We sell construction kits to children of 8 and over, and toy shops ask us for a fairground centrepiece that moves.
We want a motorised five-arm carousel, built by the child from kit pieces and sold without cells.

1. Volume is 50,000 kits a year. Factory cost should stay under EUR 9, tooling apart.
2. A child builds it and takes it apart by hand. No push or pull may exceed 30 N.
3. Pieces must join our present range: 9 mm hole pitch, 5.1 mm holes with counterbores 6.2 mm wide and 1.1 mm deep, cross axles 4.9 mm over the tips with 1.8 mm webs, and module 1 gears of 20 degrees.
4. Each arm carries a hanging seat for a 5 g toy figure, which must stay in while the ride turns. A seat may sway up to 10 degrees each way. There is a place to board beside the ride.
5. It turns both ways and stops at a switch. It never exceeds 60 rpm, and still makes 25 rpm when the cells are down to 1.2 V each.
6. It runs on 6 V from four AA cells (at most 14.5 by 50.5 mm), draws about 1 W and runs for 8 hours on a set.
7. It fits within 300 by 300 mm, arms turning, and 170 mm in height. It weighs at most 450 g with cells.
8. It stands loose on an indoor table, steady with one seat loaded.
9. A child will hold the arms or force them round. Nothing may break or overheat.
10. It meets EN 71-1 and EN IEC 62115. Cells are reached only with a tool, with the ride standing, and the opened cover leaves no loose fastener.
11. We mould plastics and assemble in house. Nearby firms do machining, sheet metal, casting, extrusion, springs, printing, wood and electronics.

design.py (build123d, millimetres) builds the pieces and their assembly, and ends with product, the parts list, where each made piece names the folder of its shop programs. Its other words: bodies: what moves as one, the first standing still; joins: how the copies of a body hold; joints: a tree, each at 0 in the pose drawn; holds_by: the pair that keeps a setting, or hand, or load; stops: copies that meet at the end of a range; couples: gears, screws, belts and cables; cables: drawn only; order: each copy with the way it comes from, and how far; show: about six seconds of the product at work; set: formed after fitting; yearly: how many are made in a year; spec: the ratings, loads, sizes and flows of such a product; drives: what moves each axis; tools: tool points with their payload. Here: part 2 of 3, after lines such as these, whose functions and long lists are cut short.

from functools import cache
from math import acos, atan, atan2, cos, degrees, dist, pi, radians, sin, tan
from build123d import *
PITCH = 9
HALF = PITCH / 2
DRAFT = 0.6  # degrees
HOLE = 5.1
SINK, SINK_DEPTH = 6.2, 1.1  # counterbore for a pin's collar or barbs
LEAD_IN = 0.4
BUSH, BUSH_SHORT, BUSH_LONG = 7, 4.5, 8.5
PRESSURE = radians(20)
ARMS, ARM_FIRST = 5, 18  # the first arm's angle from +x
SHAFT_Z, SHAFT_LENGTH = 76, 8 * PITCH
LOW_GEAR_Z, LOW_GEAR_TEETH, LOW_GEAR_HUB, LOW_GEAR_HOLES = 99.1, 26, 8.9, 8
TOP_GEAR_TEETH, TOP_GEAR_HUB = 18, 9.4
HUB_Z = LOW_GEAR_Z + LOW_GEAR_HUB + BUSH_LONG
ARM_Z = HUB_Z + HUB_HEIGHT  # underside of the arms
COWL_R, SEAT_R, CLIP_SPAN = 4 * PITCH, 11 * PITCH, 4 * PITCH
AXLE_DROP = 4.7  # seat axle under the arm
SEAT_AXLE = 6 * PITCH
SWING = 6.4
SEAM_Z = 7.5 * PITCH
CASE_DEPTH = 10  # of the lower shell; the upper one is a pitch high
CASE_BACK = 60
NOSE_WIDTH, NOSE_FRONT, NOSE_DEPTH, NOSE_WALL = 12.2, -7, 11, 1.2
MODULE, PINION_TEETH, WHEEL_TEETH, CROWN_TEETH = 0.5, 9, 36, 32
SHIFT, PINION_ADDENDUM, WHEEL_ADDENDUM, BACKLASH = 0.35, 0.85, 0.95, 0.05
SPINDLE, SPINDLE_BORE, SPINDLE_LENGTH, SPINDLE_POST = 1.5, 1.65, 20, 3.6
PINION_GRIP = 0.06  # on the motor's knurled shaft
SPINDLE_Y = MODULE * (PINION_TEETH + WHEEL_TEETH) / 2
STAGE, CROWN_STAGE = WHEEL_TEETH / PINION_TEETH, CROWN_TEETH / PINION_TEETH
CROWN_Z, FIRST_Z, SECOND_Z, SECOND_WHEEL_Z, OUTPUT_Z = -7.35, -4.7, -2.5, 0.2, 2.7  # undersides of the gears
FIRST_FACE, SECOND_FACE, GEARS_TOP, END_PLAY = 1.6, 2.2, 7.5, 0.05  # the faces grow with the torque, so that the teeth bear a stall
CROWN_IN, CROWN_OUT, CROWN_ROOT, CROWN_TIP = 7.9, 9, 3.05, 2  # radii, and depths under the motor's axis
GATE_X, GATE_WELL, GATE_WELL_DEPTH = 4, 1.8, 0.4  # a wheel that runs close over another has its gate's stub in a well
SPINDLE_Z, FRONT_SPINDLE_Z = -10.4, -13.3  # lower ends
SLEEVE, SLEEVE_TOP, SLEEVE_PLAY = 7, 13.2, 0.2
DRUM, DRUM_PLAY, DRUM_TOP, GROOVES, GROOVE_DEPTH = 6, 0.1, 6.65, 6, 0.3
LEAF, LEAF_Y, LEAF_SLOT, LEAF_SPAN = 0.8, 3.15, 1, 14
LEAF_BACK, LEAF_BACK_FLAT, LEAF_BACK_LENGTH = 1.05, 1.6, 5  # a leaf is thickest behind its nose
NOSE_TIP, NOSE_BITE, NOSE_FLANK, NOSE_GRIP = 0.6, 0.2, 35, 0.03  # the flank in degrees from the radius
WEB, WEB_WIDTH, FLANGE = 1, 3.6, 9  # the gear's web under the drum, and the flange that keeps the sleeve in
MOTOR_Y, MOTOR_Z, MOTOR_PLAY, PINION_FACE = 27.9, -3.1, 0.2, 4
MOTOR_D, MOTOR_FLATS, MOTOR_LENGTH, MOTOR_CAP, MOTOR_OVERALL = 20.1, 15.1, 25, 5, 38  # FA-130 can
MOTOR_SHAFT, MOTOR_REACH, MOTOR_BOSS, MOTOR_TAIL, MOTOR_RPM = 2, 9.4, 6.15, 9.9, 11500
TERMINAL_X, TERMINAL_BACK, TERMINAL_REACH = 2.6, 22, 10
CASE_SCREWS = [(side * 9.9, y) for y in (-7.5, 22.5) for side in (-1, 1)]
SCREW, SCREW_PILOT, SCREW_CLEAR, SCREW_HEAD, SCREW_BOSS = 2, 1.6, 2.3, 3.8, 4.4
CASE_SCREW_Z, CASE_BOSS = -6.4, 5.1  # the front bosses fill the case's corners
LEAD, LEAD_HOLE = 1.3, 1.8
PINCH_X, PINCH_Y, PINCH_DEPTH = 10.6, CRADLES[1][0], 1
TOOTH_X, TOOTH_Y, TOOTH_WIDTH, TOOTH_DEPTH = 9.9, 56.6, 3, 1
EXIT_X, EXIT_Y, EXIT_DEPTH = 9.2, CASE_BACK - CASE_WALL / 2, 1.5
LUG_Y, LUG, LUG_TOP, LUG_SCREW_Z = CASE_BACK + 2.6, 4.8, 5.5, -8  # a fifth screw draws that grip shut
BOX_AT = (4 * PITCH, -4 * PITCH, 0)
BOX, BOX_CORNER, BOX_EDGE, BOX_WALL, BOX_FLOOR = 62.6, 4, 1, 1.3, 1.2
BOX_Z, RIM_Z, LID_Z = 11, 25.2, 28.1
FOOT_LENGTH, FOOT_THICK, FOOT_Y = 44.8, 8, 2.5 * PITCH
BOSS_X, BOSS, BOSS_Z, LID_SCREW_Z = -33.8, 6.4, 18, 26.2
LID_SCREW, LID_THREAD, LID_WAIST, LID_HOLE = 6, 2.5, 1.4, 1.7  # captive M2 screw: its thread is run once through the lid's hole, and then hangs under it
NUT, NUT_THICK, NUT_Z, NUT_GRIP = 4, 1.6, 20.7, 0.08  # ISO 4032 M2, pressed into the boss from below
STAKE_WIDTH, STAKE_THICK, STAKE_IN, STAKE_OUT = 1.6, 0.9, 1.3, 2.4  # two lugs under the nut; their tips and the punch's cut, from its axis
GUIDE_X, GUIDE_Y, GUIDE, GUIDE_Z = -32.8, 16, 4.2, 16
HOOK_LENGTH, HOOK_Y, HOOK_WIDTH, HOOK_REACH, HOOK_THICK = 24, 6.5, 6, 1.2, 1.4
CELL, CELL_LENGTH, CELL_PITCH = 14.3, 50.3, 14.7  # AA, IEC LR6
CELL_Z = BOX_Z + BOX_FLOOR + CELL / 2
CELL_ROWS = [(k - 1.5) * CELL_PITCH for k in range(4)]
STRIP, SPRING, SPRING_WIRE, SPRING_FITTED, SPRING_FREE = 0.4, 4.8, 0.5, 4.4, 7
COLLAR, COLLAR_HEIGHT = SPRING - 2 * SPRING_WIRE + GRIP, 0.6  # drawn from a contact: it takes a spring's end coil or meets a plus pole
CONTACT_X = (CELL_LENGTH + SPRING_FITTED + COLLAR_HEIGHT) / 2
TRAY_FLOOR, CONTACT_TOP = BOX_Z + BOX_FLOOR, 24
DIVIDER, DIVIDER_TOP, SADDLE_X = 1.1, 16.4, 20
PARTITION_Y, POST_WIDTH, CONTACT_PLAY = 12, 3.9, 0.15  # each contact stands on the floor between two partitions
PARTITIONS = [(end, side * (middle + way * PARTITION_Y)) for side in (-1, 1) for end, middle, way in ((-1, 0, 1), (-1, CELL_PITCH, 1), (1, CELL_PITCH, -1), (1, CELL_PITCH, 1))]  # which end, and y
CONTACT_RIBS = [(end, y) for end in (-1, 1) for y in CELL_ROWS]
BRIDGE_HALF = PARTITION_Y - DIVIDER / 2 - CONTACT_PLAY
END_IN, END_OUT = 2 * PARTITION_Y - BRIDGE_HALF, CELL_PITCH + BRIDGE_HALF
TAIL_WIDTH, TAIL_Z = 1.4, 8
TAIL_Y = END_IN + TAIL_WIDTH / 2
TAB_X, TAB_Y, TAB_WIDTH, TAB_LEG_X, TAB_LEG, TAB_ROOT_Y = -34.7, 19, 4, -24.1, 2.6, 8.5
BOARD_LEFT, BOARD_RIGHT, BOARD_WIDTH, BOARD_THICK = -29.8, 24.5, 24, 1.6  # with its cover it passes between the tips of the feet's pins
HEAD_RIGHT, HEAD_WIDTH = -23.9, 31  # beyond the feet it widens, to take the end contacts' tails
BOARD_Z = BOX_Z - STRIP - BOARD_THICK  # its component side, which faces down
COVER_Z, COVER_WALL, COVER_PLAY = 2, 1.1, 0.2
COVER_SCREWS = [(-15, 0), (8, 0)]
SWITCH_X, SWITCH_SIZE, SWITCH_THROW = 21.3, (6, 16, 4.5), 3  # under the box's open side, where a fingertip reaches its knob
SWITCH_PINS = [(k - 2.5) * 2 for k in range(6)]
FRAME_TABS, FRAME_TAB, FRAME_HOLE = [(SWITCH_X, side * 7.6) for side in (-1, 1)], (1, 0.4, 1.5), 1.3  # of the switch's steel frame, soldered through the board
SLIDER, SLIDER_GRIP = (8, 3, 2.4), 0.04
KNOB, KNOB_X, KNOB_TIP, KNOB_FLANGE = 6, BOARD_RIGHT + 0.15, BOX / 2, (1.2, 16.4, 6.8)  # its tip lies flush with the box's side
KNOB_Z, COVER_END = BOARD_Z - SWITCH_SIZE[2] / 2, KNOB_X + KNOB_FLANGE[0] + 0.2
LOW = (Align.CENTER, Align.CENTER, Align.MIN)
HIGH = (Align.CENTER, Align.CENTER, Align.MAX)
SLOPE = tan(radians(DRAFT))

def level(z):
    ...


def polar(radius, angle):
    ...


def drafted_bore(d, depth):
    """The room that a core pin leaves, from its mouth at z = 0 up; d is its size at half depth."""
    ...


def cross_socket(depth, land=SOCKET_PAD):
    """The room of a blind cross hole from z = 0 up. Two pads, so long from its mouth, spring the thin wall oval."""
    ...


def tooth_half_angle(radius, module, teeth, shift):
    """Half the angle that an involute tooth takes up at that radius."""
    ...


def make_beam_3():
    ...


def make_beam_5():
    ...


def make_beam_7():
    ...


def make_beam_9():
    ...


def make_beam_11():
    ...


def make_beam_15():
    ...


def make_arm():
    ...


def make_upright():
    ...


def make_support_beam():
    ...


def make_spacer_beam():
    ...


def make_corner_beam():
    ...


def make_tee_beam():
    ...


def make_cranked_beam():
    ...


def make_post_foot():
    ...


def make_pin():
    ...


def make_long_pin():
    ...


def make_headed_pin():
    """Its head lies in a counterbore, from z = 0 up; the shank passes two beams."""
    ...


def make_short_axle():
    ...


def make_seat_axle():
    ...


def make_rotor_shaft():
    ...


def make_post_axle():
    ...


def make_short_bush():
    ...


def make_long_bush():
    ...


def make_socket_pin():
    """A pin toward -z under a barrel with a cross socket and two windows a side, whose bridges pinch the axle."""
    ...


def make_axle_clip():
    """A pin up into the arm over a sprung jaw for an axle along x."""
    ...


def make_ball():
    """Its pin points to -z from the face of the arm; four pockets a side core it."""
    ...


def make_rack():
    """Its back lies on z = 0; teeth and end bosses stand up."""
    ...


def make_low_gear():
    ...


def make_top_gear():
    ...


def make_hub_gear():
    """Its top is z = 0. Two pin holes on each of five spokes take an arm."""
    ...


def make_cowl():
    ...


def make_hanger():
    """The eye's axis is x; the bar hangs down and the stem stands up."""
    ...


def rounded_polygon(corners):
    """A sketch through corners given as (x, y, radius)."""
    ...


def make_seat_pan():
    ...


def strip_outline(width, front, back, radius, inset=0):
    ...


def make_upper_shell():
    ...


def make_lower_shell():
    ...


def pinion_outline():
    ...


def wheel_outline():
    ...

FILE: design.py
def make_motor_pinion():
    with BuildPart() as pinion:
        extrude(pinion_outline(), amount=PINION_FACE)
        Hole((MOTOR_SHAFT - PINION_GRIP) / 2)
    return pinion.part


def crown_tooth(radius):
    """The crown tooth's section at that radius: the rack that rolls on the pinion there."""
    rolling = radius / CROWN_STAGE
    flank = tan(acos(MODULE * PINION_TEETH / 2 * cos(PRESSURE) / rolling))
    half = pi * radius / CROWN_TEETH - rolling * tooth_half_angle(rolling, MODULE, PINION_TEETH, SHIFT) - BACKLASH
    root, tip = (half + (depth - rolling) * flank for depth in (CROWN_ROOT, CROWN_TIP))
    with BuildSketch(Plane.YZ.offset(radius).shift_origin((radius, 0, MOTOR_Z))) as section:
        Polygon((-root, -CROWN_ROOT), (root, -CROWN_ROOT), (tip, -CROWN_TIP), (-tip, -CROWN_TIP), align=None)
    return section.sketch


def make_crown_gear():
    with BuildPart() as tooth:
        loft([crown_tooth(CROWN_IN), crown_tooth(CROWN_OUT)], ruled=True)
    with BuildPart() as gear:
        with Locations((0, 0, CROWN_Z)):
            Cylinder(CROWN_OUT + 0.1, MOTOR_Z - CROWN_ROOT - CROWN_Z, align=LOW)
        with PolarLocations(0, CROWN_TEETH):
            add(tooth.part)
        extrude(Pos(0, 0, MOTOR_Z - CROWN_ROOT) * pinion_outline(), amount=SECOND_Z - END_PLAY - MOTOR_Z + CROWN_ROOT)
        Hole(SPINDLE_BORE / 2)
    return gear.part


def make_first_cluster():
    with BuildPart() as gear:
        extrude(Pos(0, 0, FIRST_Z) * wheel_outline(), amount=FIRST_FACE)
        extrude(Pos(0, 0, FIRST_Z + FIRST_FACE) * pinion_outline(), amount=OUTPUT_Z - END_PLAY - FIRST_Z - FIRST_FACE)
        with Locations((GATE_X, 0, FIRST_Z)):
            Cylinder(GATE_WELL / 2, GATE_WELL_DEPTH, align=LOW, mode=Mode.SUBTRACT)
        Hole(SPINDLE_BORE / 2)
    return gear.part


def make_second_cluster():
    with BuildPart() as gear:
        with Locations((0, 0, SECOND_Z)):
            Cylinder(SPINDLE_POST / 2, SECOND_WHEEL_Z - SECOND_Z, align=LOW)
        extrude(Pos(0, 0, SECOND_WHEEL_Z) * wheel_outline(), amount=SECOND_FACE)
        extrude(Pos(0, 0, SECOND_WHEEL_Z + SECOND_FACE) * pinion_outline(), amount=GEARS_TOP - SECOND_WHEEL_Z - SECOND_FACE)
        Hole(SPINDLE_BORE / 2)
    return gear.part


def wedge(tip_at, tip, reach):
    """A nose of the clutch or a groove for it: it points to the axis from +y."""
    half = tip / 2 + (reach - tip_at) * tan(radians(NOSE_FLANK))
    with BuildSketch() as section:
        Polygon((-tip / 2, tip_at), (tip / 2, tip_at), (half, reach), (-half, reach), align=None)
    return section.sketch


def make_output_gear():
    """Two cheeks centre it on the sleeve's drum, and two greased leaves drive the drum. They lift out of its grooves at 0.19 N m, either way round."""
    with BuildSketch() as windows:
        Circle(LEAF_SPAN / 2)
        Rectangle(LEAF_SPAN, 2 * (LEAF_Y - LEAF_SLOT), mode=Mode.SUBTRACT)
        Circle((DRUM + DRUM_PLAY) / 2)
        with GridLocations(0, 2 * LEAF_Y + LEAF, 1, 2):
            Rectangle(LEAF_SPAN, LEAF, mode=Mode.SUBTRACT)
        fillet([v for v in windows.vertices() if abs(v.X) > DRUM / 2], 0.45)
        with PolarLocations(0, 2):
            Polygon((-LEAF_BACK_LENGTH / 2, LEAF_Y + LEAF), (LEAF_BACK_LENGTH / 2, LEAF_Y + LEAF), (LEAF_BACK_FLAT / 2, LEAF_Y + LEAF_BACK), (-LEAF_BACK_FLAT / 2, LEAF_Y + LEAF_BACK),
                    align=None, mode=Mode.SUBTRACT)
            add(wedge(DRUM / 2 - NOSE_BITE, NOSE_TIP + NOSE_GRIP, LEAF_Y + 0.1), mode=Mode.SUBTRACT)
        with GridLocations(LEAF_SPAN - 3, 0, 2, 1):  # coring of the cheeks
            Circle(0.9)
    with BuildPart() as gear:
        extrude(Pos(0, 0, OUTPUT_Z) * wheel_outline(), amount=GEARS_TOP - OUTPUT_Z)
        extrude(Pos(0, 0, OUTPUT_Z) * windows.sketch, amount=GEARS_TOP - OUTPUT_Z, dir=(0, 0, 1), mode=Mode.SUBTRACT)
        with Locations((0, 0, DRUM_TOP - END_PLAY)):
            Cylinder(LEAF_SPAN / 2 + 0.1, WEB, align=LOW, mode=Mode.SUBTRACT)
        with Locations((0, 0, OUTPUT_Z)):
            Box(DRUM + 1, WEB_WIDTH, WEB, align=LOW)
        with Locations((GATE_X, 0, OUTPUT_Z)):
            Cylinder(GATE_WELL / 2, GATE_WELL_DEPTH, align=LOW, mode=Mode.SUBTRACT)
        Hole((SPINDLE_BORE + DRUM_PLAY) / 2)
    return gear.part


def make_output_sleeve():
    """It rides on the front spindle's end, runs in the upper shell and takes the rotor shaft."""
    socket, low = SHAFT_Z - SEAM_Z, OUTPUT_Z + WEB
    with BuildPart() as sleeve:
        with Locations((0, 0, GEARS_TOP)):
            Cylinder(SLEEVE / 2, SLEEVE_TOP - GEARS_TOP, align=LOW)
        chamfer(sleeve.faces().sort_by(Axis.Z)[-1].edges(), 0.3)
        with Locations((0, 0, DRUM_TOP)):
            Cylinder(FLANGE / 2, GEARS_TOP - DRUM_TOP, align=LOW)
            Cylinder(DRUM / 2, DRUM_TOP - low, align=HIGH)
        chamfer(sleeve.faces().sort_by(Axis.Z)[0].edges(), 0.3)
        with BuildSketch(level(low)):
            with PolarLocations(0, GROOVES):
                add(wedge(DRUM / 2 - GROOVE_DEPTH, NOSE_TIP - 2 * (GROOVE_DEPTH - NOSE_BITE) * tan(radians(NOSE_FLANK)), LEAF_Y))
        extrude(amount=DRUM_TOP - low, mode=Mode.SUBTRACT)
        add(Pos(0, 0, socket) * cross_socket(SLEEVE_TOP - socket), mode=Mode.SUBTRACT)
        with Locations((0, 0, low)):
            Cylinder(SPINDLE_BORE / 2, socket - low - 1, align=LOW, mode=Mode.SUBTRACT)
    return sleeve.part


# ================================================================ battery box
def box_outline(inset=0):
    with BuildSketch() as outline:
        RectangleRounded(BOX - 2 * inset, BOX - 2 * inset, BOX_CORNER - inset)
    return outline.sketch


def foot_rooms(side):
    """Two pin holes and the coring around them, in the outer face of one foot."""
    face = Plane(origin=(0, side * FOOT_Y, HALF), x_dir=(1, 0, 0), z_dir=(0, -side, 0))
    with BuildPart() as rooms:
        with Locations(face):
            with GridLocations(2 * PITCH, 0, 2, 1):
                Cone(HOLE / 2 + FOOT_THICK * SLOPE, HOLE / 2, FOOT_THICK + 0.2, align=LOW)
                Cylinder(SINK / 2, SINK_DEPTH, align=LOW)
        with BuildSketch(face):
            with Locations((0, side * 0.9)):
                with GridLocations(2 * PITCH - 0.6, 0, 3, 1):
                    RectangleRounded(7.4, 8.2, 0.6)
            with Locations((-PITCH, side * 4.75), (PITCH, side * 4.75)):
                RectangleRounded(6, 1.3, 0.4)
        extrude(amount=FOOT_THICK - 1.4, taper=DRAFT)
    return rooms.part


def moulded_tray():
    floor, wall = TRAY_FLOOR, BOX / 2 - BOX_WALL
    down = (0, 0, -1)
    with BuildPart() as tray:
        extrude(Pos(0, 0, RIM_Z) * box_outline(), amount=RIM_Z - BOX_Z, dir=down, taper=DRAFT)
        fillet(tray.faces().sort_by(Axis.Z)[0].edges(), BOX_EDGE)
        for x, y, size, low in ((BOSS_X, 0, BOSS, BOSS_Z), (GUIDE_X, -GUIDE_Y, GUIDE, GUIDE_Z), (GUIDE_X, GUIDE_Y, GUIDE, GUIDE_Z)):
            with BuildSketch(level(RIM_Z)):  # the lid's screw boss and the leads' two guides
                with Locations((x, y)):
                    Circle(size / 2)
                    Rectangle(-wall - x, size - 1.2, align=(Align.MIN, Align.CENTER))
            extrude(amount=RIM_Z - low, dir=down, taper=DRAFT)
        with Locations((BOX / 2, -HOOK_Y, RIM_Z), (BOX / 2, HOOK_Y, RIM_Z)):  # lugs for the lid's flap
            Box(2 * HOOK_REACH, HOOK_WIDTH, HOOK_THICK, align=HIGH)
        extrude(Pos(0, 0, RIM_Z) * box_outline(BOX_WALL), amount=RIM_Z - floor, dir=down, taper=DRAFT, mode=Mode.SUBTRACT)
        with Locations((BOSS_X, 0, RIM_Z)):
            add(drafted_bore(SCREW_CLEAR, RIM_Z - NUT_Z), rotation=(180, 0, 0), mode=Mode.SUBTRACT)
        with BuildSketch(level(NUT_Z)):  # the nut's seat, and the way to it
            with Locations((BOSS_X, 0)):
                RegularPolygon((NUT - NUT_GRIP) / 2, 6, major_radius=False)
        extrude(amount=NUT_THICK, mode=Mode.SUBTRACT)
        with BuildSketch(level(NUT_Z)):
            with Locations((BOSS_X, 0)):
                RegularPolygon((NUT - NUT_GRIP) / 2, 6, major_radius=False)
        extrude(amount=BOSS_Z - NUT_Z, taper=-3, mode=Mode.SUBTRACT)
        with Locations((GUIDE_X, -GUIDE_Y, RIM_Z), (GUIDE_X, GUIDE_Y, RIM_Z)):
            add(drafted_bore(LEAD_HOLE, RIM_Z - GUIDE_Z), rotation=(180, 0, 0), mode=Mode.SUBTRACT)
        with Locations((GUIDE_X, -GUIDE_Y, GUIDE_Z), (GUIDE_X, GUIDE_Y, GUIDE_Z)):  # a lead is threaded in from below
            Cone(LEAD_HOLE / 2 + LEAD_IN, LEAD_HOLE / 2 - 0.1, 2 * LEAD_IN, align=LOW, mode=Mode.SUBTRACT)
        with BuildSketch(level(BOX_Z)):  # feet, which pin to the base beams
            with GridLocations(0, 2 * FOOT_Y - FOOT_THICK, 1, 2):
                RectangleRounded(FOOT_LENGTH, FOOT_THICK, 1)
        extrude(amount=BOX_Z, dir=down, taper=DRAFT)
        add([foot_rooms(1), foot_rooms(-1)], mode=Mode.SUBTRACT)
        with BuildSketch(level(floor)):  # dividers between the cells, and two saddles under them
            with GridLocations(0, CELL_PITCH, 1, 3):
                Rectangle(CELL_LENGTH - 2, DIVIDER)
        extrude(amount=DIVIDER_TOP - floor, taper=DRAFT)
        for side in (-1, 1):
            with BuildSketch(Plane.YZ.offset(side * SADDLE_X)):
                with Locations((0, floor)):
                    Rectangle(2 * wall + 0.4, CELL / 4 - 0.6, align=(Align.CENTER, Align.MIN))
                with Locations(*[(y, CELL_Z) for y in CELL_ROWS]):
                    Circle(CELL_PITCH / 2, mode=Mode.SUBTRACT)
                    Rectangle(SPRING + 1, 2 * CELL, mode=Mode.SUBTRACT)
            extrude(amount=DIVIDER / 2, both=True)
        for size, x, rows in (((DIVIDER, POST_WIDTH), CONTACT_X - DIVIDER / 2, PARTITIONS), ((wall - CONTACT_X + 1, DIVIDER), (wall + CONTACT_X) / 2 - 0.2, PARTITIONS),
                              ((2.4, 1.2), CONTACT_X + STRIP + 1.2, CONTACT_RIBS)):
            with BuildSketch(level(floor)):  # posts before the contacts, partitions between them and ribs behind them
                with Locations(*[(end * x, y) for end, y in rows]):
                    Rectangle(*size)
            extrude(amount=CONTACT_TOP - floor, taper=0.5)
        with Locations(*[(-CONTACT_X - STRIP / 2, side * TAIL_Y, floor) for side in (-1, 1)]):  # ways for the end contacts' tails
            Box(1.2, TAIL_WIDTH + 0.2, BOX_FLOOR, align=HIGH, mode=Mode.SUBTRACT)
        with Locations(*[(x, y, BOX_Z) for x, y in COVER_SCREWS]):  # bosses for the board and its cover
            Cylinder(SCREW_BOSS / 2 + 0.8, STRIP, align=HIGH)
            Cone(SCREW_BOSS / 2 - 0.2, SCREW_BOSS / 2 - 0.1, BOX_Z - COVER_Z - BOX_FLOOR, align=HIGH)
        with Locations(*[(x, y, COVER_Z + BOX_FLOOR) for x, y in COVER_SCREWS]):
            add(drafted_bore(SCREW_PILOT, BOX_Z - COVER_Z - BOX_FLOOR), mode=Mode.SUBTRACT)
    return tray.part


def make_battery_tray():
    """Once the nut is in, a hot punch pushes two lugs out of the boss's wall, which keep the nut up when its screw is out."""
    with BuildPart() as tray:
        add(moulded_tray())
        with Locations((BOSS_X, 0, NUT_Z - STAKE_THICK)):
            Box(STAKE_WIDTH, 2 * STAKE_OUT, NUT_Z - BOSS_Z, align=HIGH, mode=Mode.SUBTRACT)
            with GridLocations(0, STAKE_IN + STAKE_OUT, 1, 2):
                Box(STAKE_WIDTH, STAKE_OUT - STAKE_IN, STAKE_THICK, align=LOW)
    return tray.part


def lid_windows():
    with BuildPart() as windows:
        with Locations((BOX / 2, -HOOK_Y, RIM_Z), (BOX / 2, HOOK_Y, RIM_Z)):
            Box(PITCH, HOOK_WIDTH + 0.4, HOOK_THICK + 0.1, align=(Align.MIN, Align.CENTER, Align.MAX))
    return windows.part


def make_battery_lid():
    """A flap with two windows hooks over the tray's lugs; one captive screw holds the other side."""
    ceiling, flap = LID_Z - BOX_FLOOR, BOX / 2 + 0.1
    with BuildPart() as lid:
        extrude(Pos(0, 0, RIM_Z) * box_outline(), amount=LID_Z - RIM_Z, taper=1)
        fillet(lid.faces().sort_by(Axis.Z)[-1].edges(), 1.5)
        with BuildSketch(level(RIM_Z)):
            with Locations((BOSS_X, 0)):
                Circle(BOSS / 2)
                Rectangle(BOX_WALL - BOX / 2 - BOSS_X, BOSS - 1.2, align=(Align.MIN, Align.CENTER))
            with Locations((flap, 0)):
                Rectangle(2 * HOOK_REACH, HOOK_LENGTH)
        extrude(amount=ceiling - RIM_Z + 0.5)
        with Locations((flap, 0, RIM_Z)):
            Box(HOOK_REACH, HOOK_LENGTH, HOOK_THICK + 1.4, align=(Align.MIN, Align.CENTER, Align.MAX))
        add(lid_windows(), mode=Mode.SUBTRACT)
        extrude(Pos(0, 0, RIM_Z) * box_outline(BOX_WALL), amount=ceiling - RIM_Z, taper=1, mode=Mode.SUBTRACT)
        with Locations(*[(0, side * (BOX / 2 - BOX_WALL - 0.6), ceiling) for side in (-1, 1)]):  # lips inside the tray's walls
            Box(FOOT_LENGTH, 1, 2.8, align=HIGH)
        with Locations(*[(0, side * (BOX / 2 - BOX_WALL), ceiling) for side in (-1, 1)]):
            Box(FOOT_LENGTH, 1, ceiling - RIM_Z, align=HIGH)
        with Locations(*[(end * (CONTACT_X + STRIP / 2), y, ceiling) for end, y in CONTACT_RIBS]):  # they keep the contacts down
            Box(1.2, POST_WIDTH, ceiling - CONTACT_TOP - 0.1, align=HIGH)
        with Locations((BOSS_X, 0, LID_SCREW_Z)):
            Cylinder(SCREW_HEAD / 2 + 0.2, 3, align=LOW, mode=Mode.SUBTRACT)
            Cylinder(LID_HOLE / 2, 3, align=HIGH, mode=Mode.SUBTRACT)
    return lid.part


def cover_outlines(inset=0):
    """Round the board's body, with the knob's groove at its end, and round the board's head."""
    wall = COVER_WALL - inset
    return [Rot(0, 0, -90) * strip_outline(width + 2 * (COVER_PLAY + wall), left - wall, right + wall, 0.5 + wall)
            for width, left, right in ((BOARD_WIDTH, HEAD_RIGHT - 3, COVER_END), (HEAD_WIDTH, BOARD_LEFT - COVER_PLAY, HEAD_RIGHT + COVER_PLAY))]


def cover_notches():
    """For the knob, whose travel ends at its flanks, and for the two tabs."""
    with BuildPart() as notches:
        with BuildSketch(Plane.YZ.offset(KNOB_X)):
            low, half = KNOB_Z - KNOB / 2 - 0.1, KNOB / 2 + SWITCH_THROW
            Polygon((-half, low), (half, low), (half + 0.4, BOX_Z), (-half - 0.4, BOX_Z), align=None)
        extrude(amount=PITCH)
        with Locations((TAB_LEG_X, 0, BOX_Z)):
            Box(TAB_LEG + 0.6, 2 * TAB_Y, STRIP + 0.05, align=(Align.CENTER, Align.CENTER, Align.MAX))
    return notches.part


def make_switch_cover():
    floor = COVER_Z + BOX_FLOOR
    with BuildPart() as cover:
        for outline in cover_outlines():
            extrude(Pos(0, 0, BOX_Z) * outline, amount=BOX_Z - COVER_Z, dir=(0, 0, -1), taper=DRAFT)
        for outline in cover_outlines(COVER_WALL):
            extrude(Pos(0, 0, BOX_Z) * outline, amount=BOX_Z - floor, dir=(0, 0, -1), taper=DRAFT, mode=Mode.SUBTRACT)
        with BuildSketch(level(floor)):  # ribs that hold the board up
            with Locations(*[(x, side * (BOARD_WIDTH / 2 - 0.3)) for x in (-SWITCH_X, 0, SWITCH_X) for side in (-1, 1)]):
                Rectangle(1.1, 2)
        extrude(amount=BOARD_Z - 0.15 - floor, taper=DRAFT)
        with Locations((BOARD_RIGHT, 0, floor)):  # a rail props the switch; with the board's end it backs the knob's flange
            Box(1.1, BOARD_WIDTH + 1, BOARD_Z - SWITCH_SIZE[2] - 0.1 - floor, align=(Align.MAX, Align.CENTER, Align.MIN))
        add(cover_notches(), mode=Mode.SUBTRACT)
        with Locations(*COVER_SCREWS):
            Hole(SCREW_CLEAR / 2, depth=floor)
    return cover.part


def make_switch_knob():
    """It caps the switch's slider, along z from the back of its flange. The cover guides and stops it, and so takes the finger's force."""
    length = KNOB_TIP - KNOB_X
    with BuildPart() as knob:
        with BuildSketch():
            RectangleRounded(KNOB_FLANGE[2], KNOB_FLANGE[1], 0.6)
        extrude(amount=KNOB_FLANGE[0])
        with BuildSketch(level(KNOB_FLANGE[0])):
            RectangleRounded(KNOB, KNOB, 0.6)
        extrude(amount=length - KNOB_FLANGE[0], taper=DRAFT)
        chamfer(knob.faces().sort_by(Axis.Z)[-1].edges(), 0.3)
        with Locations((0, 0, length + 0.3)):  # two flutes for the fingertip
            with GridLocations(0, KNOB / 3, 1, 2):
                Cylinder(0.7, KNOB, rotation=(0, 90, 0), mode=Mode.SUBTRACT)
        with BuildSketch():
            Rectangle(SLIDER[2] - SLIDER_GRIP, SLIDER[1] - SLIDER_GRIP)
        extrude(amount=SWITCH_X + SLIDER[0] + 0.2 - KNOB_X, mode=Mode.SUBTRACT)
        chamfer(knob.faces().sort_by(Axis.Z)[0].inner_wires()[0].edges(), 0.3)
    return knob.part


# ---------------------------------------------------------------- stampings, drawn flat; corners as (x, y, radius)
def barbed_edge(y, way):
    """A contact's upright edge at y, from below. Its barb stands out that way and bites the partition."""
    return [(y, TRAY_FLOOR + 1, 0), (y + way * (CONTACT_PLAY + 0.06), TRAY_FLOOR + 2.4, 0), (y, TRAY_FLOOR + 2.8, 0), (y, CONTACT_TOP, 0.5)]


BRIDGE_OUTLINE = [(-BRIDGE_HALF, TRAY_FLOOR, 0.5), (BRIDGE_HALF, TRAY_FLOOR, 0.5), *barbed_edge(BRIDGE_HALF, 1), *reversed(barbed_edge(-BRIDGE_HALF, -1))]
PLUS_OUTLINE = [(END_IN, TAIL_Z, 0.3), (END_IN + TAIL_WIDTH, TAIL_Z, 0.3), (END_IN + TAIL_WIDTH, TRAY_FLOOR, 0.2), (END_OUT, TRAY_FLOOR, 0.5),
                *barbed_edge(END_OUT, 1), *reversed(barbed_edge(END_IN, -1))]
TAB_OUTLINE = [(TAB_LEG_X - TAB_LEG / 2, TAB_ROOT_Y, 0.5), (TAB_LEG_X + TAB_LEG / 2, TAB_ROOT_Y, 0.5), (TAB_LEG_X + TAB_LEG / 2, TAB_Y + TAB_WIDTH / 2, 1), (TAB_X - 2.6, TAB_Y + TAB_WIDTH / 2, 1.9),
               (TAB_X - 2.6, TAB_Y - TAB_WIDTH / 2, 1.9), (TAB_LEG_X - TAB_LEG / 2, TAB_Y - TAB_WIDTH / 2, 0.5)]
TAB_HOLE = 1.4
MINUS_OUTLINE = [(-x, y, radius) for x, y, radius in reversed(PLUS_OUTLINE)]
BRIDGE_COLLARS, PLUS_COLLARS, MINUS_COLLARS = [[(y, CELL_Z) for y in rows] for rows in (CELL_ROWS[1:3], CELL_ROWS[3:], CELL_ROWS[:1])]


def stamping(corners, hole=None, collars=()):
    with BuildPart() as part:
        with BuildSketch():
            add(rounded_polygon(corners))
            if hole:
                with Locations(hole):
                    Circle(TAB_HOLE / 2, mode=Mode.SUBTRACT)
        extrude(amount=STRIP)
        for at in collars:
            with Locations(at):
                Cylinder(COLLAR / 2, STRIP + COLLAR_HEIGHT, align=LOW)
                Hole((COLLAR - STRIP) / 2)
    return part.part


def make_bridge_contact():
    return stamping(BRIDGE_OUTLINE, collars=BRIDGE_COLLARS)


def make_plus_contact():
    return stamping(PLUS_OUTLINE, collars=PLUS_COLLARS)


def make_minus_contact():
    return stamping(MINUS_OUTLINE, collars=MINUS_COLLARS)


def make_lead_tab():
    return stamping(TAB_OUTLINE, (TAB_X, TAB_Y))


def make_contact_spring():
    with BuildPart() as spring:
        Cylinder(SPRING / 2, SPRING_FITTED, align=LOW)
        Hole(SPRING / 2 - SPRING_WIRE)
    return spring.part


BOARD_SIDE = [(BOARD_RIGHT, BOARD_WIDTH / 2, 1), (HEAD_RIGHT, BOARD_WIDTH / 2, 0.5), (HEAD_RIGHT, HEAD_WIDTH / 2, 1), (BOARD_LEFT, HEAD_WIDTH / 2, 1)]
BOARD_OUTLINE = BOARD_SIDE + [(x, -y, radius) for x, y, radius in reversed(BOARD_SIDE)]
TAIL_HOLES, TAIL_HOLE = [(-CONTACT_X - STRIP / 2, side * TAIL_Y) for side in (-1, 1)], 1.6


def make_switch_board():
    with BuildPart() as board:
        with BuildSketch():
            add(rounded_polygon(BOARD_OUTLINE))
            for places, d in ((COVER_SCREWS, SCREW_BOSS), (TAIL_HOLES, TAIL_HOLE), (FRAME_TABS, FRAME_HOLE)):
                with Locations(*places):
                    Circle(d / 2, mode=Mode.SUBTRACT)
        extrude(amount=BOARD_THICK)
    return board.part


# ================================================================ bought parts
def make_motor_can():
    """130-size can with its end cap and two terminals; the shaft leaves the face z = 0 toward +z."""
    with BuildPart() as can:
        with BuildSketch():
            Circle(MOTOR_D / 2)
            Rectangle(MOTOR_D, MOTOR_FLATS, mode=Mode.INTERSECT)
        extrude(amount=-MOTOR_LENGTH)
        fillet(can.edges().filter_by(Plane.XY), 0.8)
        Cylinder(MOTOR_BOSS / 2, 1.7, align=LOW)
        with Locations((0, 0, -MOTOR_LENGTH)):
            Cylinder(MOTOR_TAIL / 2, 2.3, align=HIGH)
        with Locations((0, 0, MOTOR_CAP - MOTOR_LENGTH)):  # notches where the can is clinched on its end cap
            with GridLocations(MOTOR_D, 0, 2, 1):
                Box(1, 4, 2, mode=Mode.SUBTRACT)
        with Locations(*[(side * TERMINAL_X, 0, -TERMINAL_BACK) for side in (-1, 1)]):
            Box(1.6, TERMINAL_REACH, 0.3, align=(Align.CENTER, Align.MIN, Align.MAX))
        with Locations((0, 0, 2)):
            Cylinder(MOTOR_SHAFT / 2 + 0.02, MOTOR_OVERALL, align=HIGH, mode=Mode.SUBTRACT)
        with Locations((0, 0, -2)):
            Cylinder(6.5, 16, align=HIGH, mode=Mode.SUBTRACT)
    return can.part


def make_motor_armature():
    with BuildPart() as armature:
        with Locations((0, 0, MOTOR_REACH)):
            Cylinder(MOTOR_SHAFT / 2, MOTOR_OVERALL, align=HIGH)
        chamfer(armature.faces().sort_by(Axis.Z)[-1].edges(), 0.3)
        with Locations((0, 0, -2.1)):
            Cylinder(6.2, 15.8, align=HIGH)
    return armature.part


def make_capacitor():
    """Ceramic disc; its two legs point to +y and end at the origin's plane."""
    with BuildPart() as part:
        with Locations((0, -4.5)):
            Cylinder(2.9, 2)
        fillet(part.edges().filter_by(GeomType.CIRCLE), 0.8)
        with Locations((-TERMINAL_X + 0.4, -2), (TERMINAL_X - 0.4, -2)):
            Cylinder(0.25, 4, rotation=(90, 0, 0))
    return part.part


def make_spindle():
    with BuildPart() as spindle:
        Cylinder(SPINDLE / 2, SPINDLE_LENGTH, align=LOW)
        chamfer(spindle.edges().filter_by(GeomType.CIRCLE), 0.15)
    return spindle.part


def pan_head_screw(shank):
    """The shank is given as (radius, z), from its tip up to the head."""
    with BuildPart() as screw:
        with BuildSketch(Plane.XZ):
            Polygon((0, shank[0][1]), *shank, (SCREW_HEAD / 2, 0), (SCREW_HEAD / 2, 0.96), (1.3, 1.66), (0, 1.66), align=None)
        revolve()
        with BuildSketch(level(1.66)):
            Rectangle(2, 0.5)
            Rectangle(0.5, 2)
        extrude(amount=-0.9, mode=Mode.SUBTRACT)
    return screw.part


def tapping_screw(length):
    return pan_head_screw([(0.2, -length), (SCREW / 2, 1.6 - length), (SCREW / 2, 0)])


def make_lid_screw():
    end = LID_THREAD - LID_SCREW
    return pan_head_screw([(0.75, -LID_SCREW), (SCREW / 2, 0.25 - LID_SCREW), (SCREW / 2, end), (LID_WAIST / 2, end), (LID_WAIST / 2, 0)])


def make_lid_nut():
    with BuildPart() as nut:
        with BuildSketch():
            RegularPolygon(NUT / 2, 6, major_radius=False)
            Circle(SCREW / 2, mode=Mode.SUBTRACT)
        extrude(amount=NUT_THICK)
    return nut.part


def make_cell():
    with BuildPart() as cell:
        Cylinder(CELL / 2, CELL_LENGTH - 1.2, align=LOW)
        chamfer(cell.edges().filter_by(GeomType.CIRCLE), 0.4)
        Cylinder(2.55, CELL_LENGTH, align=LOW)
    return cell.part


def make_switch_body():
    """It stands on z = 0, with two frame tabs under it, six solder legs toward +x and the slider's window toward -x."""
    deep, wide, high = SWITCH_SIZE
    with BuildPart() as body:
        Box(deep, wide, high, align=LOW)
        with Locations((-deep / 2, 0, high / 2)):
            Box(deep, SLIDER[1] + 2 * SWITCH_THROW + 0.6, SLIDER[2] + 0.1, mode=Mode.SUBTRACT)
        with Locations(*[(0, y) for _, y in FRAME_TABS]):
            Box(*FRAME_TAB, align=HIGH)
        with Locations(*[(deep / 2, y) for y in SWITCH_PINS]):
            Box(1.6, 0.6, 0.3, align=(Align.MIN, Align.CENTER, Align.MIN))
    return body.part


def make_switch_slider():
    with BuildPart() as slider:
        with Locations((-0.05, 0, SWITCH_SIZE[2] / 2)):
            Box(*SLIDER, align=(Align.MAX, Align.CENTER, Align.CENTER))
        fillet(slider.faces().sort_by(Axis.X)[0].edges(), 0.4)
    return slider.part


# ================================================================ where things stand
def cell_at(x, y, z):
    """The middle of a grid cell; level 0 lies on the table."""
    return Pos(x * PITCH, y * PITCH, HALF + z * PITCH)


FACING = Rot(90, 0, 0)  # a piece's z points to the viewer
ACROSS = Rot(0, 0, 90)
FLIPPED = Rot(180, 0, 0)
OUTWARD = Rot(0, 90, 0)  # a piece's z points along +x
LEG, TOP, PLATFORM = 7, 9, 6  # the uprights' column, the portal's level, the platform's level
POST = (-6, -4)
ARM_PLACES = [Rot(0, 0, ARM_FIRST + k * 360 / ARMS) * Pos(0, 0, ARM_Z) for k in range(ARMS)]
SEAT_PLACES = [arm * Pos(SEAT_R, 0, -AXLE_DROP) for arm in ARM_PLACES]
CASE = Pos(0, 0, SEAM_Z)
MOTOR = CASE * Pos(0, MOTOR_Y, MOTOR_Z) * FACING
TRAY = Pos(*BOX_AT)
BOARD = TRAY * Pos(0, 0, BOX_Z - STRIP) * FLIPPED
SWITCH = TRAY * Pos(SWITCH_X, 0, BOARD_Z) * Rot(0, 180, 0)
STANDING = Location(Plane.YZ.offset(-CONTACT_X - STRIP))  # a contact at the box's -x end: its x runs along +y, its y up
CELL_ENDS = [TRAY * Pos(side * CONTACT_X, y, CELL_Z) * Rot(0, -side * 90, 0) for y, side in zip(CELL_ROWS, (-1, 1, -1, 1))]  # at each spring's root

# Each pin: where its collar or head lies, and the pieces that it catches in.
PINS = {name: [] for name in ("Black pin", "Blue pin", "Orange pin", "Long black pin", "Long blue pin", "Long white pin")}


def pin(kind, place, *hosts):
    catches = hosts[-1:] if kind == "Orange pin" else (hosts[0], hosts[-1])  # the barbs spring through the beam between, which is then shut in
    PINS[kind].append((place, catches))
    return f"{kind}-{len(PINS[kind])}"


UPRIGHT_SLOT = FACING * ACROSS
rear_pins = [pin("Long black pin", cell_at(x, 2.5, 0) * FACING, "Beam 15-1", upright, "Beam 15-2") for x, upright in ((-LEG, "Upright-1"), (LEG, "Upright-2"))]
upright_pins = [
    *[pin("Long blue pin", cell_at(-LEG, 1.5, z) * UPRIGHT_SLOT, "Upright-1", "Spacer beam-1", "Upright-3") for z in (1, 2)],
    pin("Long black pin", cell_at(-LEG, 1.5, TOP - 1) * UPRIGHT_SLOT, "Upright-1", "Cranked beam-1", "Upright-3"),
    *[pin("Long blue pin", cell_at(LEG, 1.5, z) * UPRIGHT_SLOT, "Upright-2", "Corner beam-1", "Upright-4") for z in (TOP - 2, TOP - 1)]]

portal_pins = [pin("Long blue pin", cell_at(x, 1.5, TOP) * FACING, "Beam 15-4", middle, "Beam 15-5")
               for x, middle in ((-5, "Cranked beam-1"), (5, "Corner beam-1"), (LEG, "Corner beam-1"))]
platform_pins = [pin(kind, cell_at(x, 1.5, PLATFORM) * FACING, "Tee beam-1", "Cranked beam-1", "Tee beam-2") for kind, x in (("Long blue pin", -13), ("Long black pin", -10))]
middle_pins = [pin("Long white pin", cell_at(x, 1.5, TOP) * UPRIGHT_SLOT, "Beam 15-4", "Beam 7-1", "Beam 15-5") for x in (-3, -1, 1, 3)]
leg_pins = [pin("Orange pin", cell_at(x, -1.5, 0) * FACING * FLIPPED, "Beam 15-3", upright) for x, upright in ((-LEG, "Upright-3"), (LEG, "Upright-4"))]
support_pins = [pin("Blue pin", cell_at(-11, -0.5, PLATFORM - 1) * FACING, "Tee beam-2", "Support beam-1"),
                pin("Black pin", cell_at(-LEG, -0.5, PLATFORM - 1) * FACING, "Upright-3", "Support beam-1")]
box_rear_pins = [pin("Blue pin", cell_at(x, -1.5, 0) * FACING, "Beam 15-3", "Battery tray-1") for x in (3, 5)]
box_front_pins = [pin("Blue pin", cell_at(x, -6.5, 0) * FACING, "Battery tray-1", "Beam 11-1") for x in (3, 5)]
BASE_BEAMS = {3: "Beam 15-1", 1: "Beam 15-2", -1: "Beam 15-3", -7: "Beam 11-1"}
CROSS_BEAMS = {-6: "Beam 5-1", -4: "Beam 11-2", -2: "Beam 11-3", 0: "Beam 5-2"}
base_pins = [pin("Black pin", cell_at(x, y, 0.5) * ACROSS, BASE_BEAMS[y], CROSS_BEAMS[x])
             for x, rows in ((-6, (-1, 1, 3)), (-4, (1,)), (-2, (-1, 1)), (0, (-1, 1, 3))) for y in rows]
tie_pins = [pin("Black pin", cell_at(x, -5, 0.5) * ACROSS, "Beam 3-1", CROSS_BEAMS[x]) for x in (-4, -2)]
foot_pin = pin("Blue pin", cell_at(-4, -3, 0.5) * ACROSS, "Beam 11-2", "Post foot-1")
head_up_pins = [pin("Orange pin", cell_at(x, y, 1.5) * ACROSS * FLIPPED, CROSS_BEAMS[x], BASE_BEAMS[y]) for x, y in ((-4, -7), (-2, -7), (-4, -1))]
head_down_pins = [pin("Orange pin", cell_at(x, 3, -0.5), BASE_BEAMS[3], CROSS_BEAMS[x]) for x in (-4, -2)]
side_pins = [pin("Black pin", cell_at(POST[0], y, TOP - 0.5), beam, "Beam 7-2") for y, beam in ((0, "Beam 15-5"), (2, "Beam 15-4"))]
motor_pins = [pin("Long black pin", cell_at(x, y, TOP - 0.5) * FLIPPED, beam, spacer, "Lower shell-1")
              for x, spacer in ((-2, "Beam 3-2"), (2, "Beam 3-3")) for y, beam in ((0, "Beam 15-5"), (2, "Beam 15-4"))]
top_pins = [pin("Black pin", cell_at(x, 0, TOP + 0.5), "Beam 15-5", "Beam 9-1") for x in (-4, 4)]
rack_pins = [pin("Black pin", cell_at(x, -0.5, TOP + 1) * FACING, "Beam 9-1", "Rack-1") for x in (-3, 3)]
hub_pins = [pin("Black pin", arm * Pos(2 * PITCH, 0, 0), "Hub gear-1", f"Arm-{k}") for k, arm in enumerate(ARM_PLACES, 1)]
hub_head_pins = [pin("Orange pin", arm * Pos(PITCH, 0, -PITCH), "Hub gear-1", f"Arm-{k}") for k, arm in enumerate(ARM_PLACES, 1)]
cowl_pins = [pin("Black pin", arm * Pos(COWL_R, 0, PITCH), f"Arm-{k}", f"Cowl-{k}") for k, arm in enumerate(ARM_PLACES, 1)]

if __name__ == "__main__":
    beam_3, beam_5, beam_7, beam_11, beam_15 = make_beam_3(), make_beam_5(), make_beam_7(), make_beam_11(), make_beam_15()
    upright, tee_beam, arm = make_upright(), make_tee_beam(), make_arm()
    short_pin, long_pin, headed_pin = make_pin(), make_long_pin(), make_headed_pin()
    short_axle, seat_axle, short_bush, long_bush = make_short_axle(), make_seat_axle(), make_short_bush(), make_long_bush()
    cowl, ball, clip, hanger, pan = make_cowl(), make_ball(), make_axle_clip(), make_hanger(), make_seat_pan()
    spindle, case_screw, box_screw = make_spindle(), tapping_screw(12), tapping_screw(8)
    bridge, tab, spring, cell = make_bridge_contact(), make_lead_tab(), make_contact_spring(), make_cell()
    barrier = cell_at(-LEG, -0.5, TOP) * FACING * Rot(0, 0, 45)
    post = Pos(POST[0] * PITCH, POST[1] * PITCH, 0)
    assembly = Compound(children=[
        *[cell_at(0, y, z) * FACING * beam_15 for y, z in ((3, 0), (1, 0), (-1, 0), (2, TOP), (0, TOP))],  # Beam 15
        cell_at(0, -7, 0) * FACING * beam_11,  # Beam 11-1
        *[cell_at(x, -2, 1) * ACROSS * beam_11 for x in (-4, -2)],  # Beam 11
        cell_at(0, 0, TOP + 1) * make_beam_9(),  # Beam 9-1
        cell_at(0, 1, TOP) * FACING * beam_7,  # Beam 7-1
        cell_at(POST[0], -1, TOP - 1) * ACROSS * beam_7,  # Beam 7-2
        *[cell_at(x, 1, 1) * ACROSS * beam_5 for x in (-6, 0)],  # Beam 5
        cell_at(-3, -5, 0) * beam_3,  # Beam 3-1
        *[cell_at(x, 1, TOP - 1) * ACROSS * beam_3 for x in (-2, 2)],  # Beam 3
        *[cell_at(x, y, 0) * FACING * upright for y in (2, 0) for x in (-LEG, LEG)],  # Upright
        cell_at(-LEG, 1, 1) * FACING * make_spacer_beam(),  # Spacer beam-1
        cell_at(-LEG, 1, TOP) * FACING * make_cranked_beam(),  # Cranked beam-1
        cell_at(LEG, 1, TOP) * FACING * make_corner_beam(),  # Corner beam-1
        *[cell_at(-11, y, PLATFORM) * FACING * tee_beam for y in (2, 0)],  # Tee beam
        cell_at(-11, -1, PLATFORM - 1) * FACING * make_support_beam(),  # Support beam-1
        cell_at(*POST, 0) * make_post_foot(),  # Post foot-1
        cell_at(0, -0.5, TOP + 1) * FACING * make_rack(),  # Rack-1
        cell_at(-14, 2.5, PLATFORM) * FACING * short_axle,  # Short axle-1
        barrier * make_socket_pin(),  # Socket pin-1
        barrier * Pos(0, 0, 7) * short_axle,  # Short axle-2
        barrier * Pos(0, 0, 7 + 3 * PITCH - BUSH_LONG) * long_bush,  # Long bush-1
        post * make_post_axle(),  # Post axle-1
        *[post * Pos(0, 0, z) * long_bush for z in (PITCH, (TOP - 1) * PITCH - BUSH_LONG, TOP * PITCH)],  # Long bush
        *[place * short_pin for place, _ in PINS["Black pin"]],  # Black pin
        *[place * short_pin for place, _ in PINS["Blue pin"]],  # Blue pin
        *[place * headed_pin for place, _ in PINS["Orange pin"]],  # Orange pin
        *[place * long_pin for place, _ in PINS["Long black pin"]],  # Long black pin
        *[place * long_pin for place, _ in PINS["Long blue pin"]],  # Long blue pin
        *[place * long_pin for place, _ in PINS["Long white pin"]],  # Long white pin
        Pos(0, 0, SHAFT_Z) * ACROSS * make_rotor_shaft(),  # Rotor shaft-1
        Pos(0, 0, LOW_GEAR_Z + LOW_GEAR_HUB / 2) * ACROSS * make_low_gear(),  # Low gear-1
        Pos(0, 0, HUB_Z - BUSH_LONG) * long_bush,  # Long bush-5
        Pos(0, 0, ARM_Z) * ACROSS * make_hub_gear(),  # Hub gear-1
        Pos(0, 0, ARM_Z + PITCH + TOP_GEAR_HUB / 2) * ACROSS * make_top_gear(),  # Top gear-1
        *[place * Pos(0, 0, HALF) * arm for place in ARM_PLACES],  # Arm
        *[place * Pos(COWL_R, 0, PITCH) * cowl for place in ARM_PLACES],  # Cowl
        *[place * Pos(SEAT_R, 0, PITCH) * ball for place in ARM_PLACES],  # Ball
        *[place * Pos(SEAT_R + side * CLIP_SPAN / 2, 0, 0) * clip for place in ARM_PLACES for side in (-1, 1)],  # Axle clip
        *[place * Pos(-SEAT_AXLE / 2, 0, 0) * OUTWARD * seat_axle for place in SEAT_PLACES],  # Seat axle
        *[place * Rot(0, side * 90, 0) * Pos(0, 0, SEAT_AXLE / 2 - BUSH_SHORT) * short_bush for place in SEAT_PLACES for side in (-1, 1)],  # Short bush
        Pos(0, 0, ARM_Z + PITCH + TOP_GEAR_HUB) * short_bush,  # Short bush-11
        *[place * Pos(side * PITCH, 0, 0) * hanger for place in SEAT_PLACES for side in (-1, 1)],  # Hanger
        *[place * pan for place in SEAT_PLACES],  # Seat pan
        CASE * make_lower_shell(),  # Lower shell-1
        CASE * make_upper_shell(),  # Upper shell-1
        *[CASE * Pos(0, y, z) * spindle for y, z in ((0, FRONT_SPINDLE_Z), (SPINDLE_Y, SPINDLE_Z))],  # Spindle
        MOTOR * make_motor_can(),  # Motor can-1
        MOTOR * make_motor_armature(),  # Motor armature-1
        CASE * Pos(0, MOTOR_Y + TERMINAL_BACK, MOTOR_Z + TERMINAL_REACH - 1.3) * make_capacitor(),  # Capacitor-1
        MOTOR * Pos(0, 0, MOTOR_REACH - PINION_FACE) * ACROSS * make_motor_pinion(),  # Motor pinion-1
        CASE * Pos(0, SPINDLE_Y, 0) * ACROSS * make_crown_gear(),  # Crown gear-1
        CASE * Rot(0, 0, 270) * make_first_cluster(),  # First cluster gear-1
        CASE * Pos(0, SPINDLE_Y, 0) * ACROSS * make_second_cluster(),  # Second cluster gear-1
        CASE * make_output_gear(),  # Output gear-1
        CASE * make_output_sleeve(),  # Output sleeve-1
        *[CASE * Pos(x, y, CASE_SCREW_Z) * FLIPPED * case_screw for x, y in CASE_SCREWS],  # Case screw
        CASE * Pos(0, LUG_Y, LUG_SCREW_Z) * FLIPPED * case_screw,  # Case screw-5
        TRAY * make_battery_tray(),  # Battery tray-1
        TRAY * make_battery_lid(),  # Battery lid-1
        TRAY * make_switch_cover(),  # Switch cover-1
        *[TRAY * Pos(0, y, 0) * Rot(0, 0, turn) * STANDING * bridge for y, turn in ((-CELL_PITCH, 180), (0, 0), (CELL_PITCH, 180))],  # Bridge contact
        TRAY * STANDING * make_minus_contact(),  # Minus contact-1
        TRAY * STANDING * make_plus_contact(),  # Plus contact-1
        *[place * spring for place in CELL_ENDS],  # Contact spring
        *[place * Pos(0, 0, SPRING_FITTED) * cell for place in CELL_ENDS],  # Cell
        BOARD * make_switch_board(),  # Switch board-1
        SWITCH * make_switch_body(),  # Switch body-1
        SWITCH * make_switch_slider(),  # Switch slider-1
        TRAY * Pos(KNOB_X, 0, KNOB_Z) * OUTWARD * make_switch_knob(),  # Switch knob-1
        TRAY * Pos(0, 0, BOX_Z) * FLIPPED * tab,  # Lead tab-1
        TRAY * Pos(0, 0, BOX_Z - STRIP) * tab,  # Lead tab-2
        TRAY * Pos(BOSS_X, 0, LID_SCREW_Z) * make_lid_screw(),  # Lid screw-1
        TRAY * Pos(BOSS_X, 0, NUT_Z) * make_lid_nut(),  # Lid nut-1
        *[TRAY * Pos(x, y, COVER_Z) * FLIPPED * box_screw for x, y in COVER_SCREWS],  # Box screw
    ])

# ================================================================ the product
WHITE, TEAL, RED, YELLOW = "#f2f2f0 plastic", "#0aa5b0 plastic", "#d8362a plastic", "#f7d012 plastic"
BLACK, GREY, BLUE, ORANGE, TINTED = "#1c1c1c plastic", "#8a98ad plastic", "#25378f plastic", "#ee5a1e plastic", "#089ca6 translucent plastic"
ABS, POM, NYLON = "ABS", "acetal (POM)", "PA6"
MOTOR_NAME = "brushed DC motor, 130 size, 6 V, 11500 rpm, 70 mA free, 0.8 A stalled, knurled shaft"
SWITCH_NAME = "slide switch DPDT on-off-on with detent, side slider, 3 mm throw, two frame tabs, 30 V 2 A"
UP, DOWN, FRONT, REAR = [0, 0, 1], [0, 0, -1], [0, -1, 0], [0, 1, 0]
EACH_ARM = range(1, ARMS + 1)


def made(name, material, finish, folder=None):
    return {name: {"folder": folder or name.lower().replace(" ", "_"), "material": material, "finish": finish}}


def copies(name, first, last):
    return [f"{name}-{k}" for k in range(first, last + 1)]


def pair(name, k):
    return copies(name, 2 * k - 1, 2 * k)


def put(names, way=None, travel=20):
    step = {"put": [names] if isinstance(names, str) else list(names)}
    return step | {"from": way, "travel": travel} if way else step


def spot(place):
    return [round(v, 3) for v in place.position]


def outward(k, sign=1):
    return [round(sign * v, 6) for v in polar(1, radians(ARM_FIRST + (k - 1) * 360 / ARMS))] + [0]


def arm_steps(k):
    """One arm with its seat, cowl and ball."""
    return [
        {"group": f"seat {k}", "steps": [put(f"Seat pan-{k}"), put(pair("Hanger", k), UP, 12)]},
        {"group": f"arm {k}", "steps": [
            put(f"Arm-{k}"), put(pair("Axle clip", k), DOWN, 12), put(f"@seat {k}", DOWN, 20), put(f"Seat axle-{k}", outward(k), 60),
            put(f"Short bush-{2 * k - 1}", outward(k, -1), 8), put(f"Short bush-{2 * k}", outward(k), 8),
            put([cowl_pins[k - 1], f"Ball-{k}"], UP, 12), put(f"Cowl-{k}", UP, 20)]}]


def lead(side, finish, loop):
    """From a tab, over and down through its guide on the battery box, in a loose curve under the gearmotor's nose, in at its rear and round the can to a terminal."""
    x, y, _ = BOX_AT
    in_case = [
        ((EXIT_X - 3, CASE_BACK, -CASE_DEPTH - NOSE_DEPTH), (0.1, 0.8, 0.6)),
        ((EXIT_X - 1, CASE_BACK + 7, -8), UP),
        ((EXIT_X, EXIT_Y, -EXIT_DEPTH / 2), FRONT),
        ((TOOTH_X, TOOTH_Y, -TOOTH_DEPTH - LEAD / 2), (0.3, -1, 0)),
        ((PINCH_X, PINCH_Y, -PINCH_DEPTH / 2), FRONT),
        ((PINCH_X - 0.3, PINCH_Y - 5.5, 1.4), (-0.3, -0.7, 0.65)),
        ((7.2, PINCH_Y - 7, 5.1), (-0.8, 0.2, 0.5)),
        ((TERMINAL_X, MOTOR_Y + TERMINAL_BACK, MOTOR_Z + TERMINAL_REACH - 0.6), (-0.8, 0.6, 0))]
    return {"d": LEAD, "finish": finish, "through": [
        ["frame", [x + TAB_X, y + side * TAB_Y, BOX_Z], UP],
        ["frame", [x + TAB_X - 0.3, y + side * (TAB_Y + 1.5), RIM_Z - 3], UP],
        ["frame", [x + GUIDE_X, y + side * GUIDE_Y, RIM_Z - 1], DOWN],
        ["frame", [x + GUIDE_X, y + side * GUIDE_Y, GUIDE_Z], DOWN],
        *[["frame", point, way] for point, way in loop],
        *[["frame", [side * at[0], at[1], SEAM_Z + at[2]], [side * way[0], *way[1:]]] for at, way in in_case]]}


product = {
    "name": "Motorised five-arm carousel, toy construction kit model",
    "yearly": 50000,
    "pieces": {
        **{f"Beam {n}": made(f"Beam {n}", ABS, WHITE)[f"Beam {n}"] for n in (3, 5, 7, 9, 11, 15)},
        **made("Upright", ABS, TEAL), **made("Spacer beam", ABS, TEAL), **made("Support beam", ABS, TEAL), **made("Corner beam", ABS, TEAL),
        **made("Cranked beam", ABS, TEAL), **made("Tee beam", ABS, TEAL), **made("Post foot", ABS, TEAL), **made("Rack", ABS, BLACK),
        **made("Black pin", POM, BLACK, "pin"), **made("Blue pin", POM, BLUE, "pin"), **made("Orange pin", POM, ORANGE, "headed_pin"),
        **made("Long black pin", POM, BLACK, "long_pin"), **made("Long blue pin", POM, BLUE, "long_pin"), **made("Long white pin", POM, WHITE, "long_pin"),
        **made("Short axle", POM, BLACK), **made("Seat axle", POM, BLACK), **made("Rotor shaft", POM, BLACK), **made("Post axle", POM, BLACK),
        **made("Short bush", POM, GREY), **made("Long bush", POM, GREY), **made("Socket pin", POM, TEAL), **made("Axle clip", POM, WHITE),
        **made("Low gear", POM, BLACK), **made("Hub gear", POM, WHITE), **made("Top gear", POM, BLACK),
        **made("Arm", ABS, RED), **made("Cowl", ABS, YELLOW), **made("Ball", POM, TEAL), **made("Hanger", ABS, YELLOW), **made("Seat pan", ABS, YELLOW),
        **made("Lower shell", ABS, TINTED), **made("Upper shell", ABS, TINTED),
        **made("Motor pinion", POM, WHITE), **made("Crown gear", NYLON, WHITE), **made("First cluster gear", POM, WHITE, "first_cluster"),
        **made("Second cluster gear", NYLON, WHITE, "second_cluster"), **made("Output gear", POM, TEAL), **made("Output sleeve", NYLON, TEAL),
        "Battery tray": made("Battery tray", ABS, TINTED)["Battery tray"] | {"set": True}, **made("Battery lid", ABS, TINTED), **made("Switch cover", ABS, TINTED), **made("Switch knob", POM, ORANGE),
        **made("Bridge contact", "steel DC01", "nickel"), **made("Plus contact", "steel DC01", "nickel"), **made("Minus contact", "steel DC01", "nickel"),
        **made("Lead tab", "brass C260", "tin"), **made("Contact spring", "stainless steel 304", "stainless steel"),
        **made("Switch board", "FR4", "#1f6b3a plastic"),  # its finish is green solder mask
        "Motor can": {"bought": MOTOR_NAME, "material": "steel", "finish": "zinc steel", "grams": 11},
        "Motor armature": {"bought": MOTOR_NAME, "material": "steel", "finish": "steel", "grams": 6},
        "Capacitor": {"bought": "ceramic disc capacitor 100 nF 50 V", "material": "ceramic", "finish": "#c9893a paint", "grams": 0.2},
        "Switch body": {"bought": SWITCH_NAME, "material": "steel", "finish": "nickel", "grams": 0.7},
        "Switch slider": {"bought": SWITCH_NAME, "material": POM, "finish": BLACK, "grams": 0.1},
        "Spindle": {"bought": "ISO2338 1.5x20"},
        "Case screw": {"bought": "TAPPING 2x12"},
        "Box screw": {"bought": "TAPPING 2x8"},
        "Lid screw": {"bought": "captive pan head screw M2x6, cross recess, waisted shank", "material": "steel", "finish": "nickel", "grams": 0.2,
                      "threads": [{"male": True, "d": SCREW, "pitch": 0.4, "from": [0, 0, LID_THREAD - LID_SCREW], "to": [0, 0, -LID_SCREW]}]},
        "Lid nut": {"bought": "ISO4032 M2"},
        "Cell": {"bought": "CELL AA", "grams": 23},  # alkaline; the kit is sold without them
    },
    "bodies": {
        "frame": ["Beam 15-1"],
        "rotor": ["Output gear-1", "Output sleeve-1", "Rotor shaft-1", "Low gear-1", "Long bush-5", "Hub gear-1", "Top gear-1", *copies("Short bush", 1, 11), *hub_pins, *hub_head_pins, *cowl_pins,
                  *copies("Axle clip", 1, 2 * ARMS), *[f"{name}-{k}" for name in ("Arm", "Cowl", "Ball", "Seat axle") for k in EACH_ARM]],
        **{f"seat {k}": [f"Seat pan-{k}", *pair("Hanger", k)] for k in EACH_ARM},
        "second cluster": ["Second cluster gear-1"],
        "first cluster": ["First cluster gear-1"],
        "crown": ["Crown gear-1"],
        "armature": ["Motor armature-1", "Motor pinion-1"],
        "slider": ["Switch slider-1", "Switch knob-1"],
    },
    "joins": [
        # The kit's barbs are ramped both ways, so that the model comes apart again.
        *[[f"{kind}-{k}", host, "snap"] for kind, pins in PINS.items() for k, (_, hosts) in enumerate(pins, 1) for host in hosts],
        # On a cross axle, "press" is the grip of sprung jaws or of two pads, which a child's hand slides; the cross itself carries the torque.
        ["Socket pin-1", "Beam 15-5", "snap"], ["Short axle-2", "Socket pin-1", "press"], ["Long bush-1", "Short axle-2", "press"],
        *[["Short axle-1", beam, "press"] for beam in ("Tee beam-1", "Cranked beam-1", "Tee beam-2")],
        *[["Post axle-1", piece, "press"] for piece in ("Post foot-1", *copies("Long bush", 2, 4))],
        *[["Rotor shaft-1", piece, "press"] for piece in ("Output sleeve-1", "Low gear-1", "Long bush-5", "Hub gear-1", "Top gear-1", "Short bush-11")],
        *[[piece, f"Arm-{k}", "snap"] for k in EACH_ARM for piece in (f"Ball-{k}", *pair("Axle clip", k))],
        *[[piece, f"Seat axle-{k}", "press"] for k in EACH_ARM for piece in (*pair("Short bush", k), *pair("Axle clip", k))],
        *[[piece, f"Seat pan-{k}", "snap"] for k in EACH_ARM for piece in pair("Hanger", k)],
        ["Lid nut-1", "Battery tray-1", "press"], ["Battery tray-1", "Lid nut-1", "stake"], ["Switch knob-1", "Switch slider-1", "press"],
        *[[contact, "Battery tray-1", "press"] for contact in copies("Bridge contact", 1, 3)],
        ["Motor pinion-1", "Motor armature-1", "press"], ["Capacitor-1", "Motor can-1", "solder"],
        *[[piece, "Lower shell-1", "press"] for piece in pair("Spindle", 1)],
        # Each collar is flared into its spring's end coil; the collars are drawn as they leave the die
        *[[f"Contact spring-{k}", contact, "crimp"] for k, contact in enumerate(("Minus contact-1", "Bridge contact-1", "Bridge contact-2", "Bridge contact-3"), 1)],
        *[[piece, "Switch board-1", "solder"] for piece in ("Switch body-1", "Plus contact-1", "Minus contact-1", *pair("Lead tab", 1))],
    ],
    "joints": [
        {"name": "rotor", "type": "hinge", "on": "frame", "moves": "rotor", "at": [0, 0, TOP * PITCH + PITCH], "axis": UP},
        # The hangers' stems stand in the arm's holes, so that a seat rocks only a little. No hand holds it: it hangs plumb by its weight
        *[{"name": f"seat {k}", "type": "hinge", "on": "rotor", "moves": f"seat {k}", "at": spot(SEAT_PLACES[k - 1]), "axis": outward(k), "range": [-SWING, SWING], "holds_by": "hand"} for k in EACH_ARM],
        {"name": "second cluster", "type": "hinge", "on": "frame", "moves": "second cluster", "at": [0, SPINDLE_Y, SEAM_Z + SECOND_WHEEL_Z], "axis": UP},
        {"name": "first cluster", "type": "hinge", "on": "frame", "moves": "first cluster", "at": [0, 0, SEAM_Z + FIRST_Z], "axis": UP},
        {"name": "crown", "type": "hinge", "on": "frame", "moves": "crown", "at": [0, SPINDLE_Y, SEAM_Z + MOTOR_Z - CROWN_TIP], "axis": UP},
        {"name": "armature", "type": "hinge", "on": "frame", "moves": "armature", "at": spot(MOTOR), "axis": REAR},
        {"name": "switch", "type": "slide", "on": "frame", "moves": "slider", "at": spot(SWITCH * Pos(-1.5, 0, SWITCH_SIZE[2] / 2)), "axis": REAR,
         "range": [-SWITCH_THROW, SWITCH_THROW], "holds_by": ["Switch slider-1", "Switch body-1"]},
    ],
    "stops": [
        *[{"joint": f"seat {k}", "at": end, "between": [f"Hanger-{2 * k}", f"Arm-{k}"]} for k in EACH_ARM for end in (-SWING, SWING)],
        *[{"joint": "switch", "at": end, "between": ["Switch knob-1", "Switch cover-1"]} for end in (-SWITCH_THROW, SWITCH_THROW)],
    ],
    "couples": [
        {"follows": "second cluster", "drive": "rotor", "ratio": -STAGE, "between": ["Second cluster gear-1", "Output gear-1"]},
        {"follows": "first cluster", "drive": "second cluster", "ratio": -STAGE, "between": ["First cluster gear-1", "Second cluster gear-1"]},
        {"follows": "crown", "drive": "first cluster", "ratio": -STAGE, "between": ["Crown gear-1", "First cluster gear-1"]},
        {"follows": "armature", "drive": "crown", "ratio": CROWN_STAGE, "between": ["Motor pinion-1", "Crown gear-1"]},
    ],
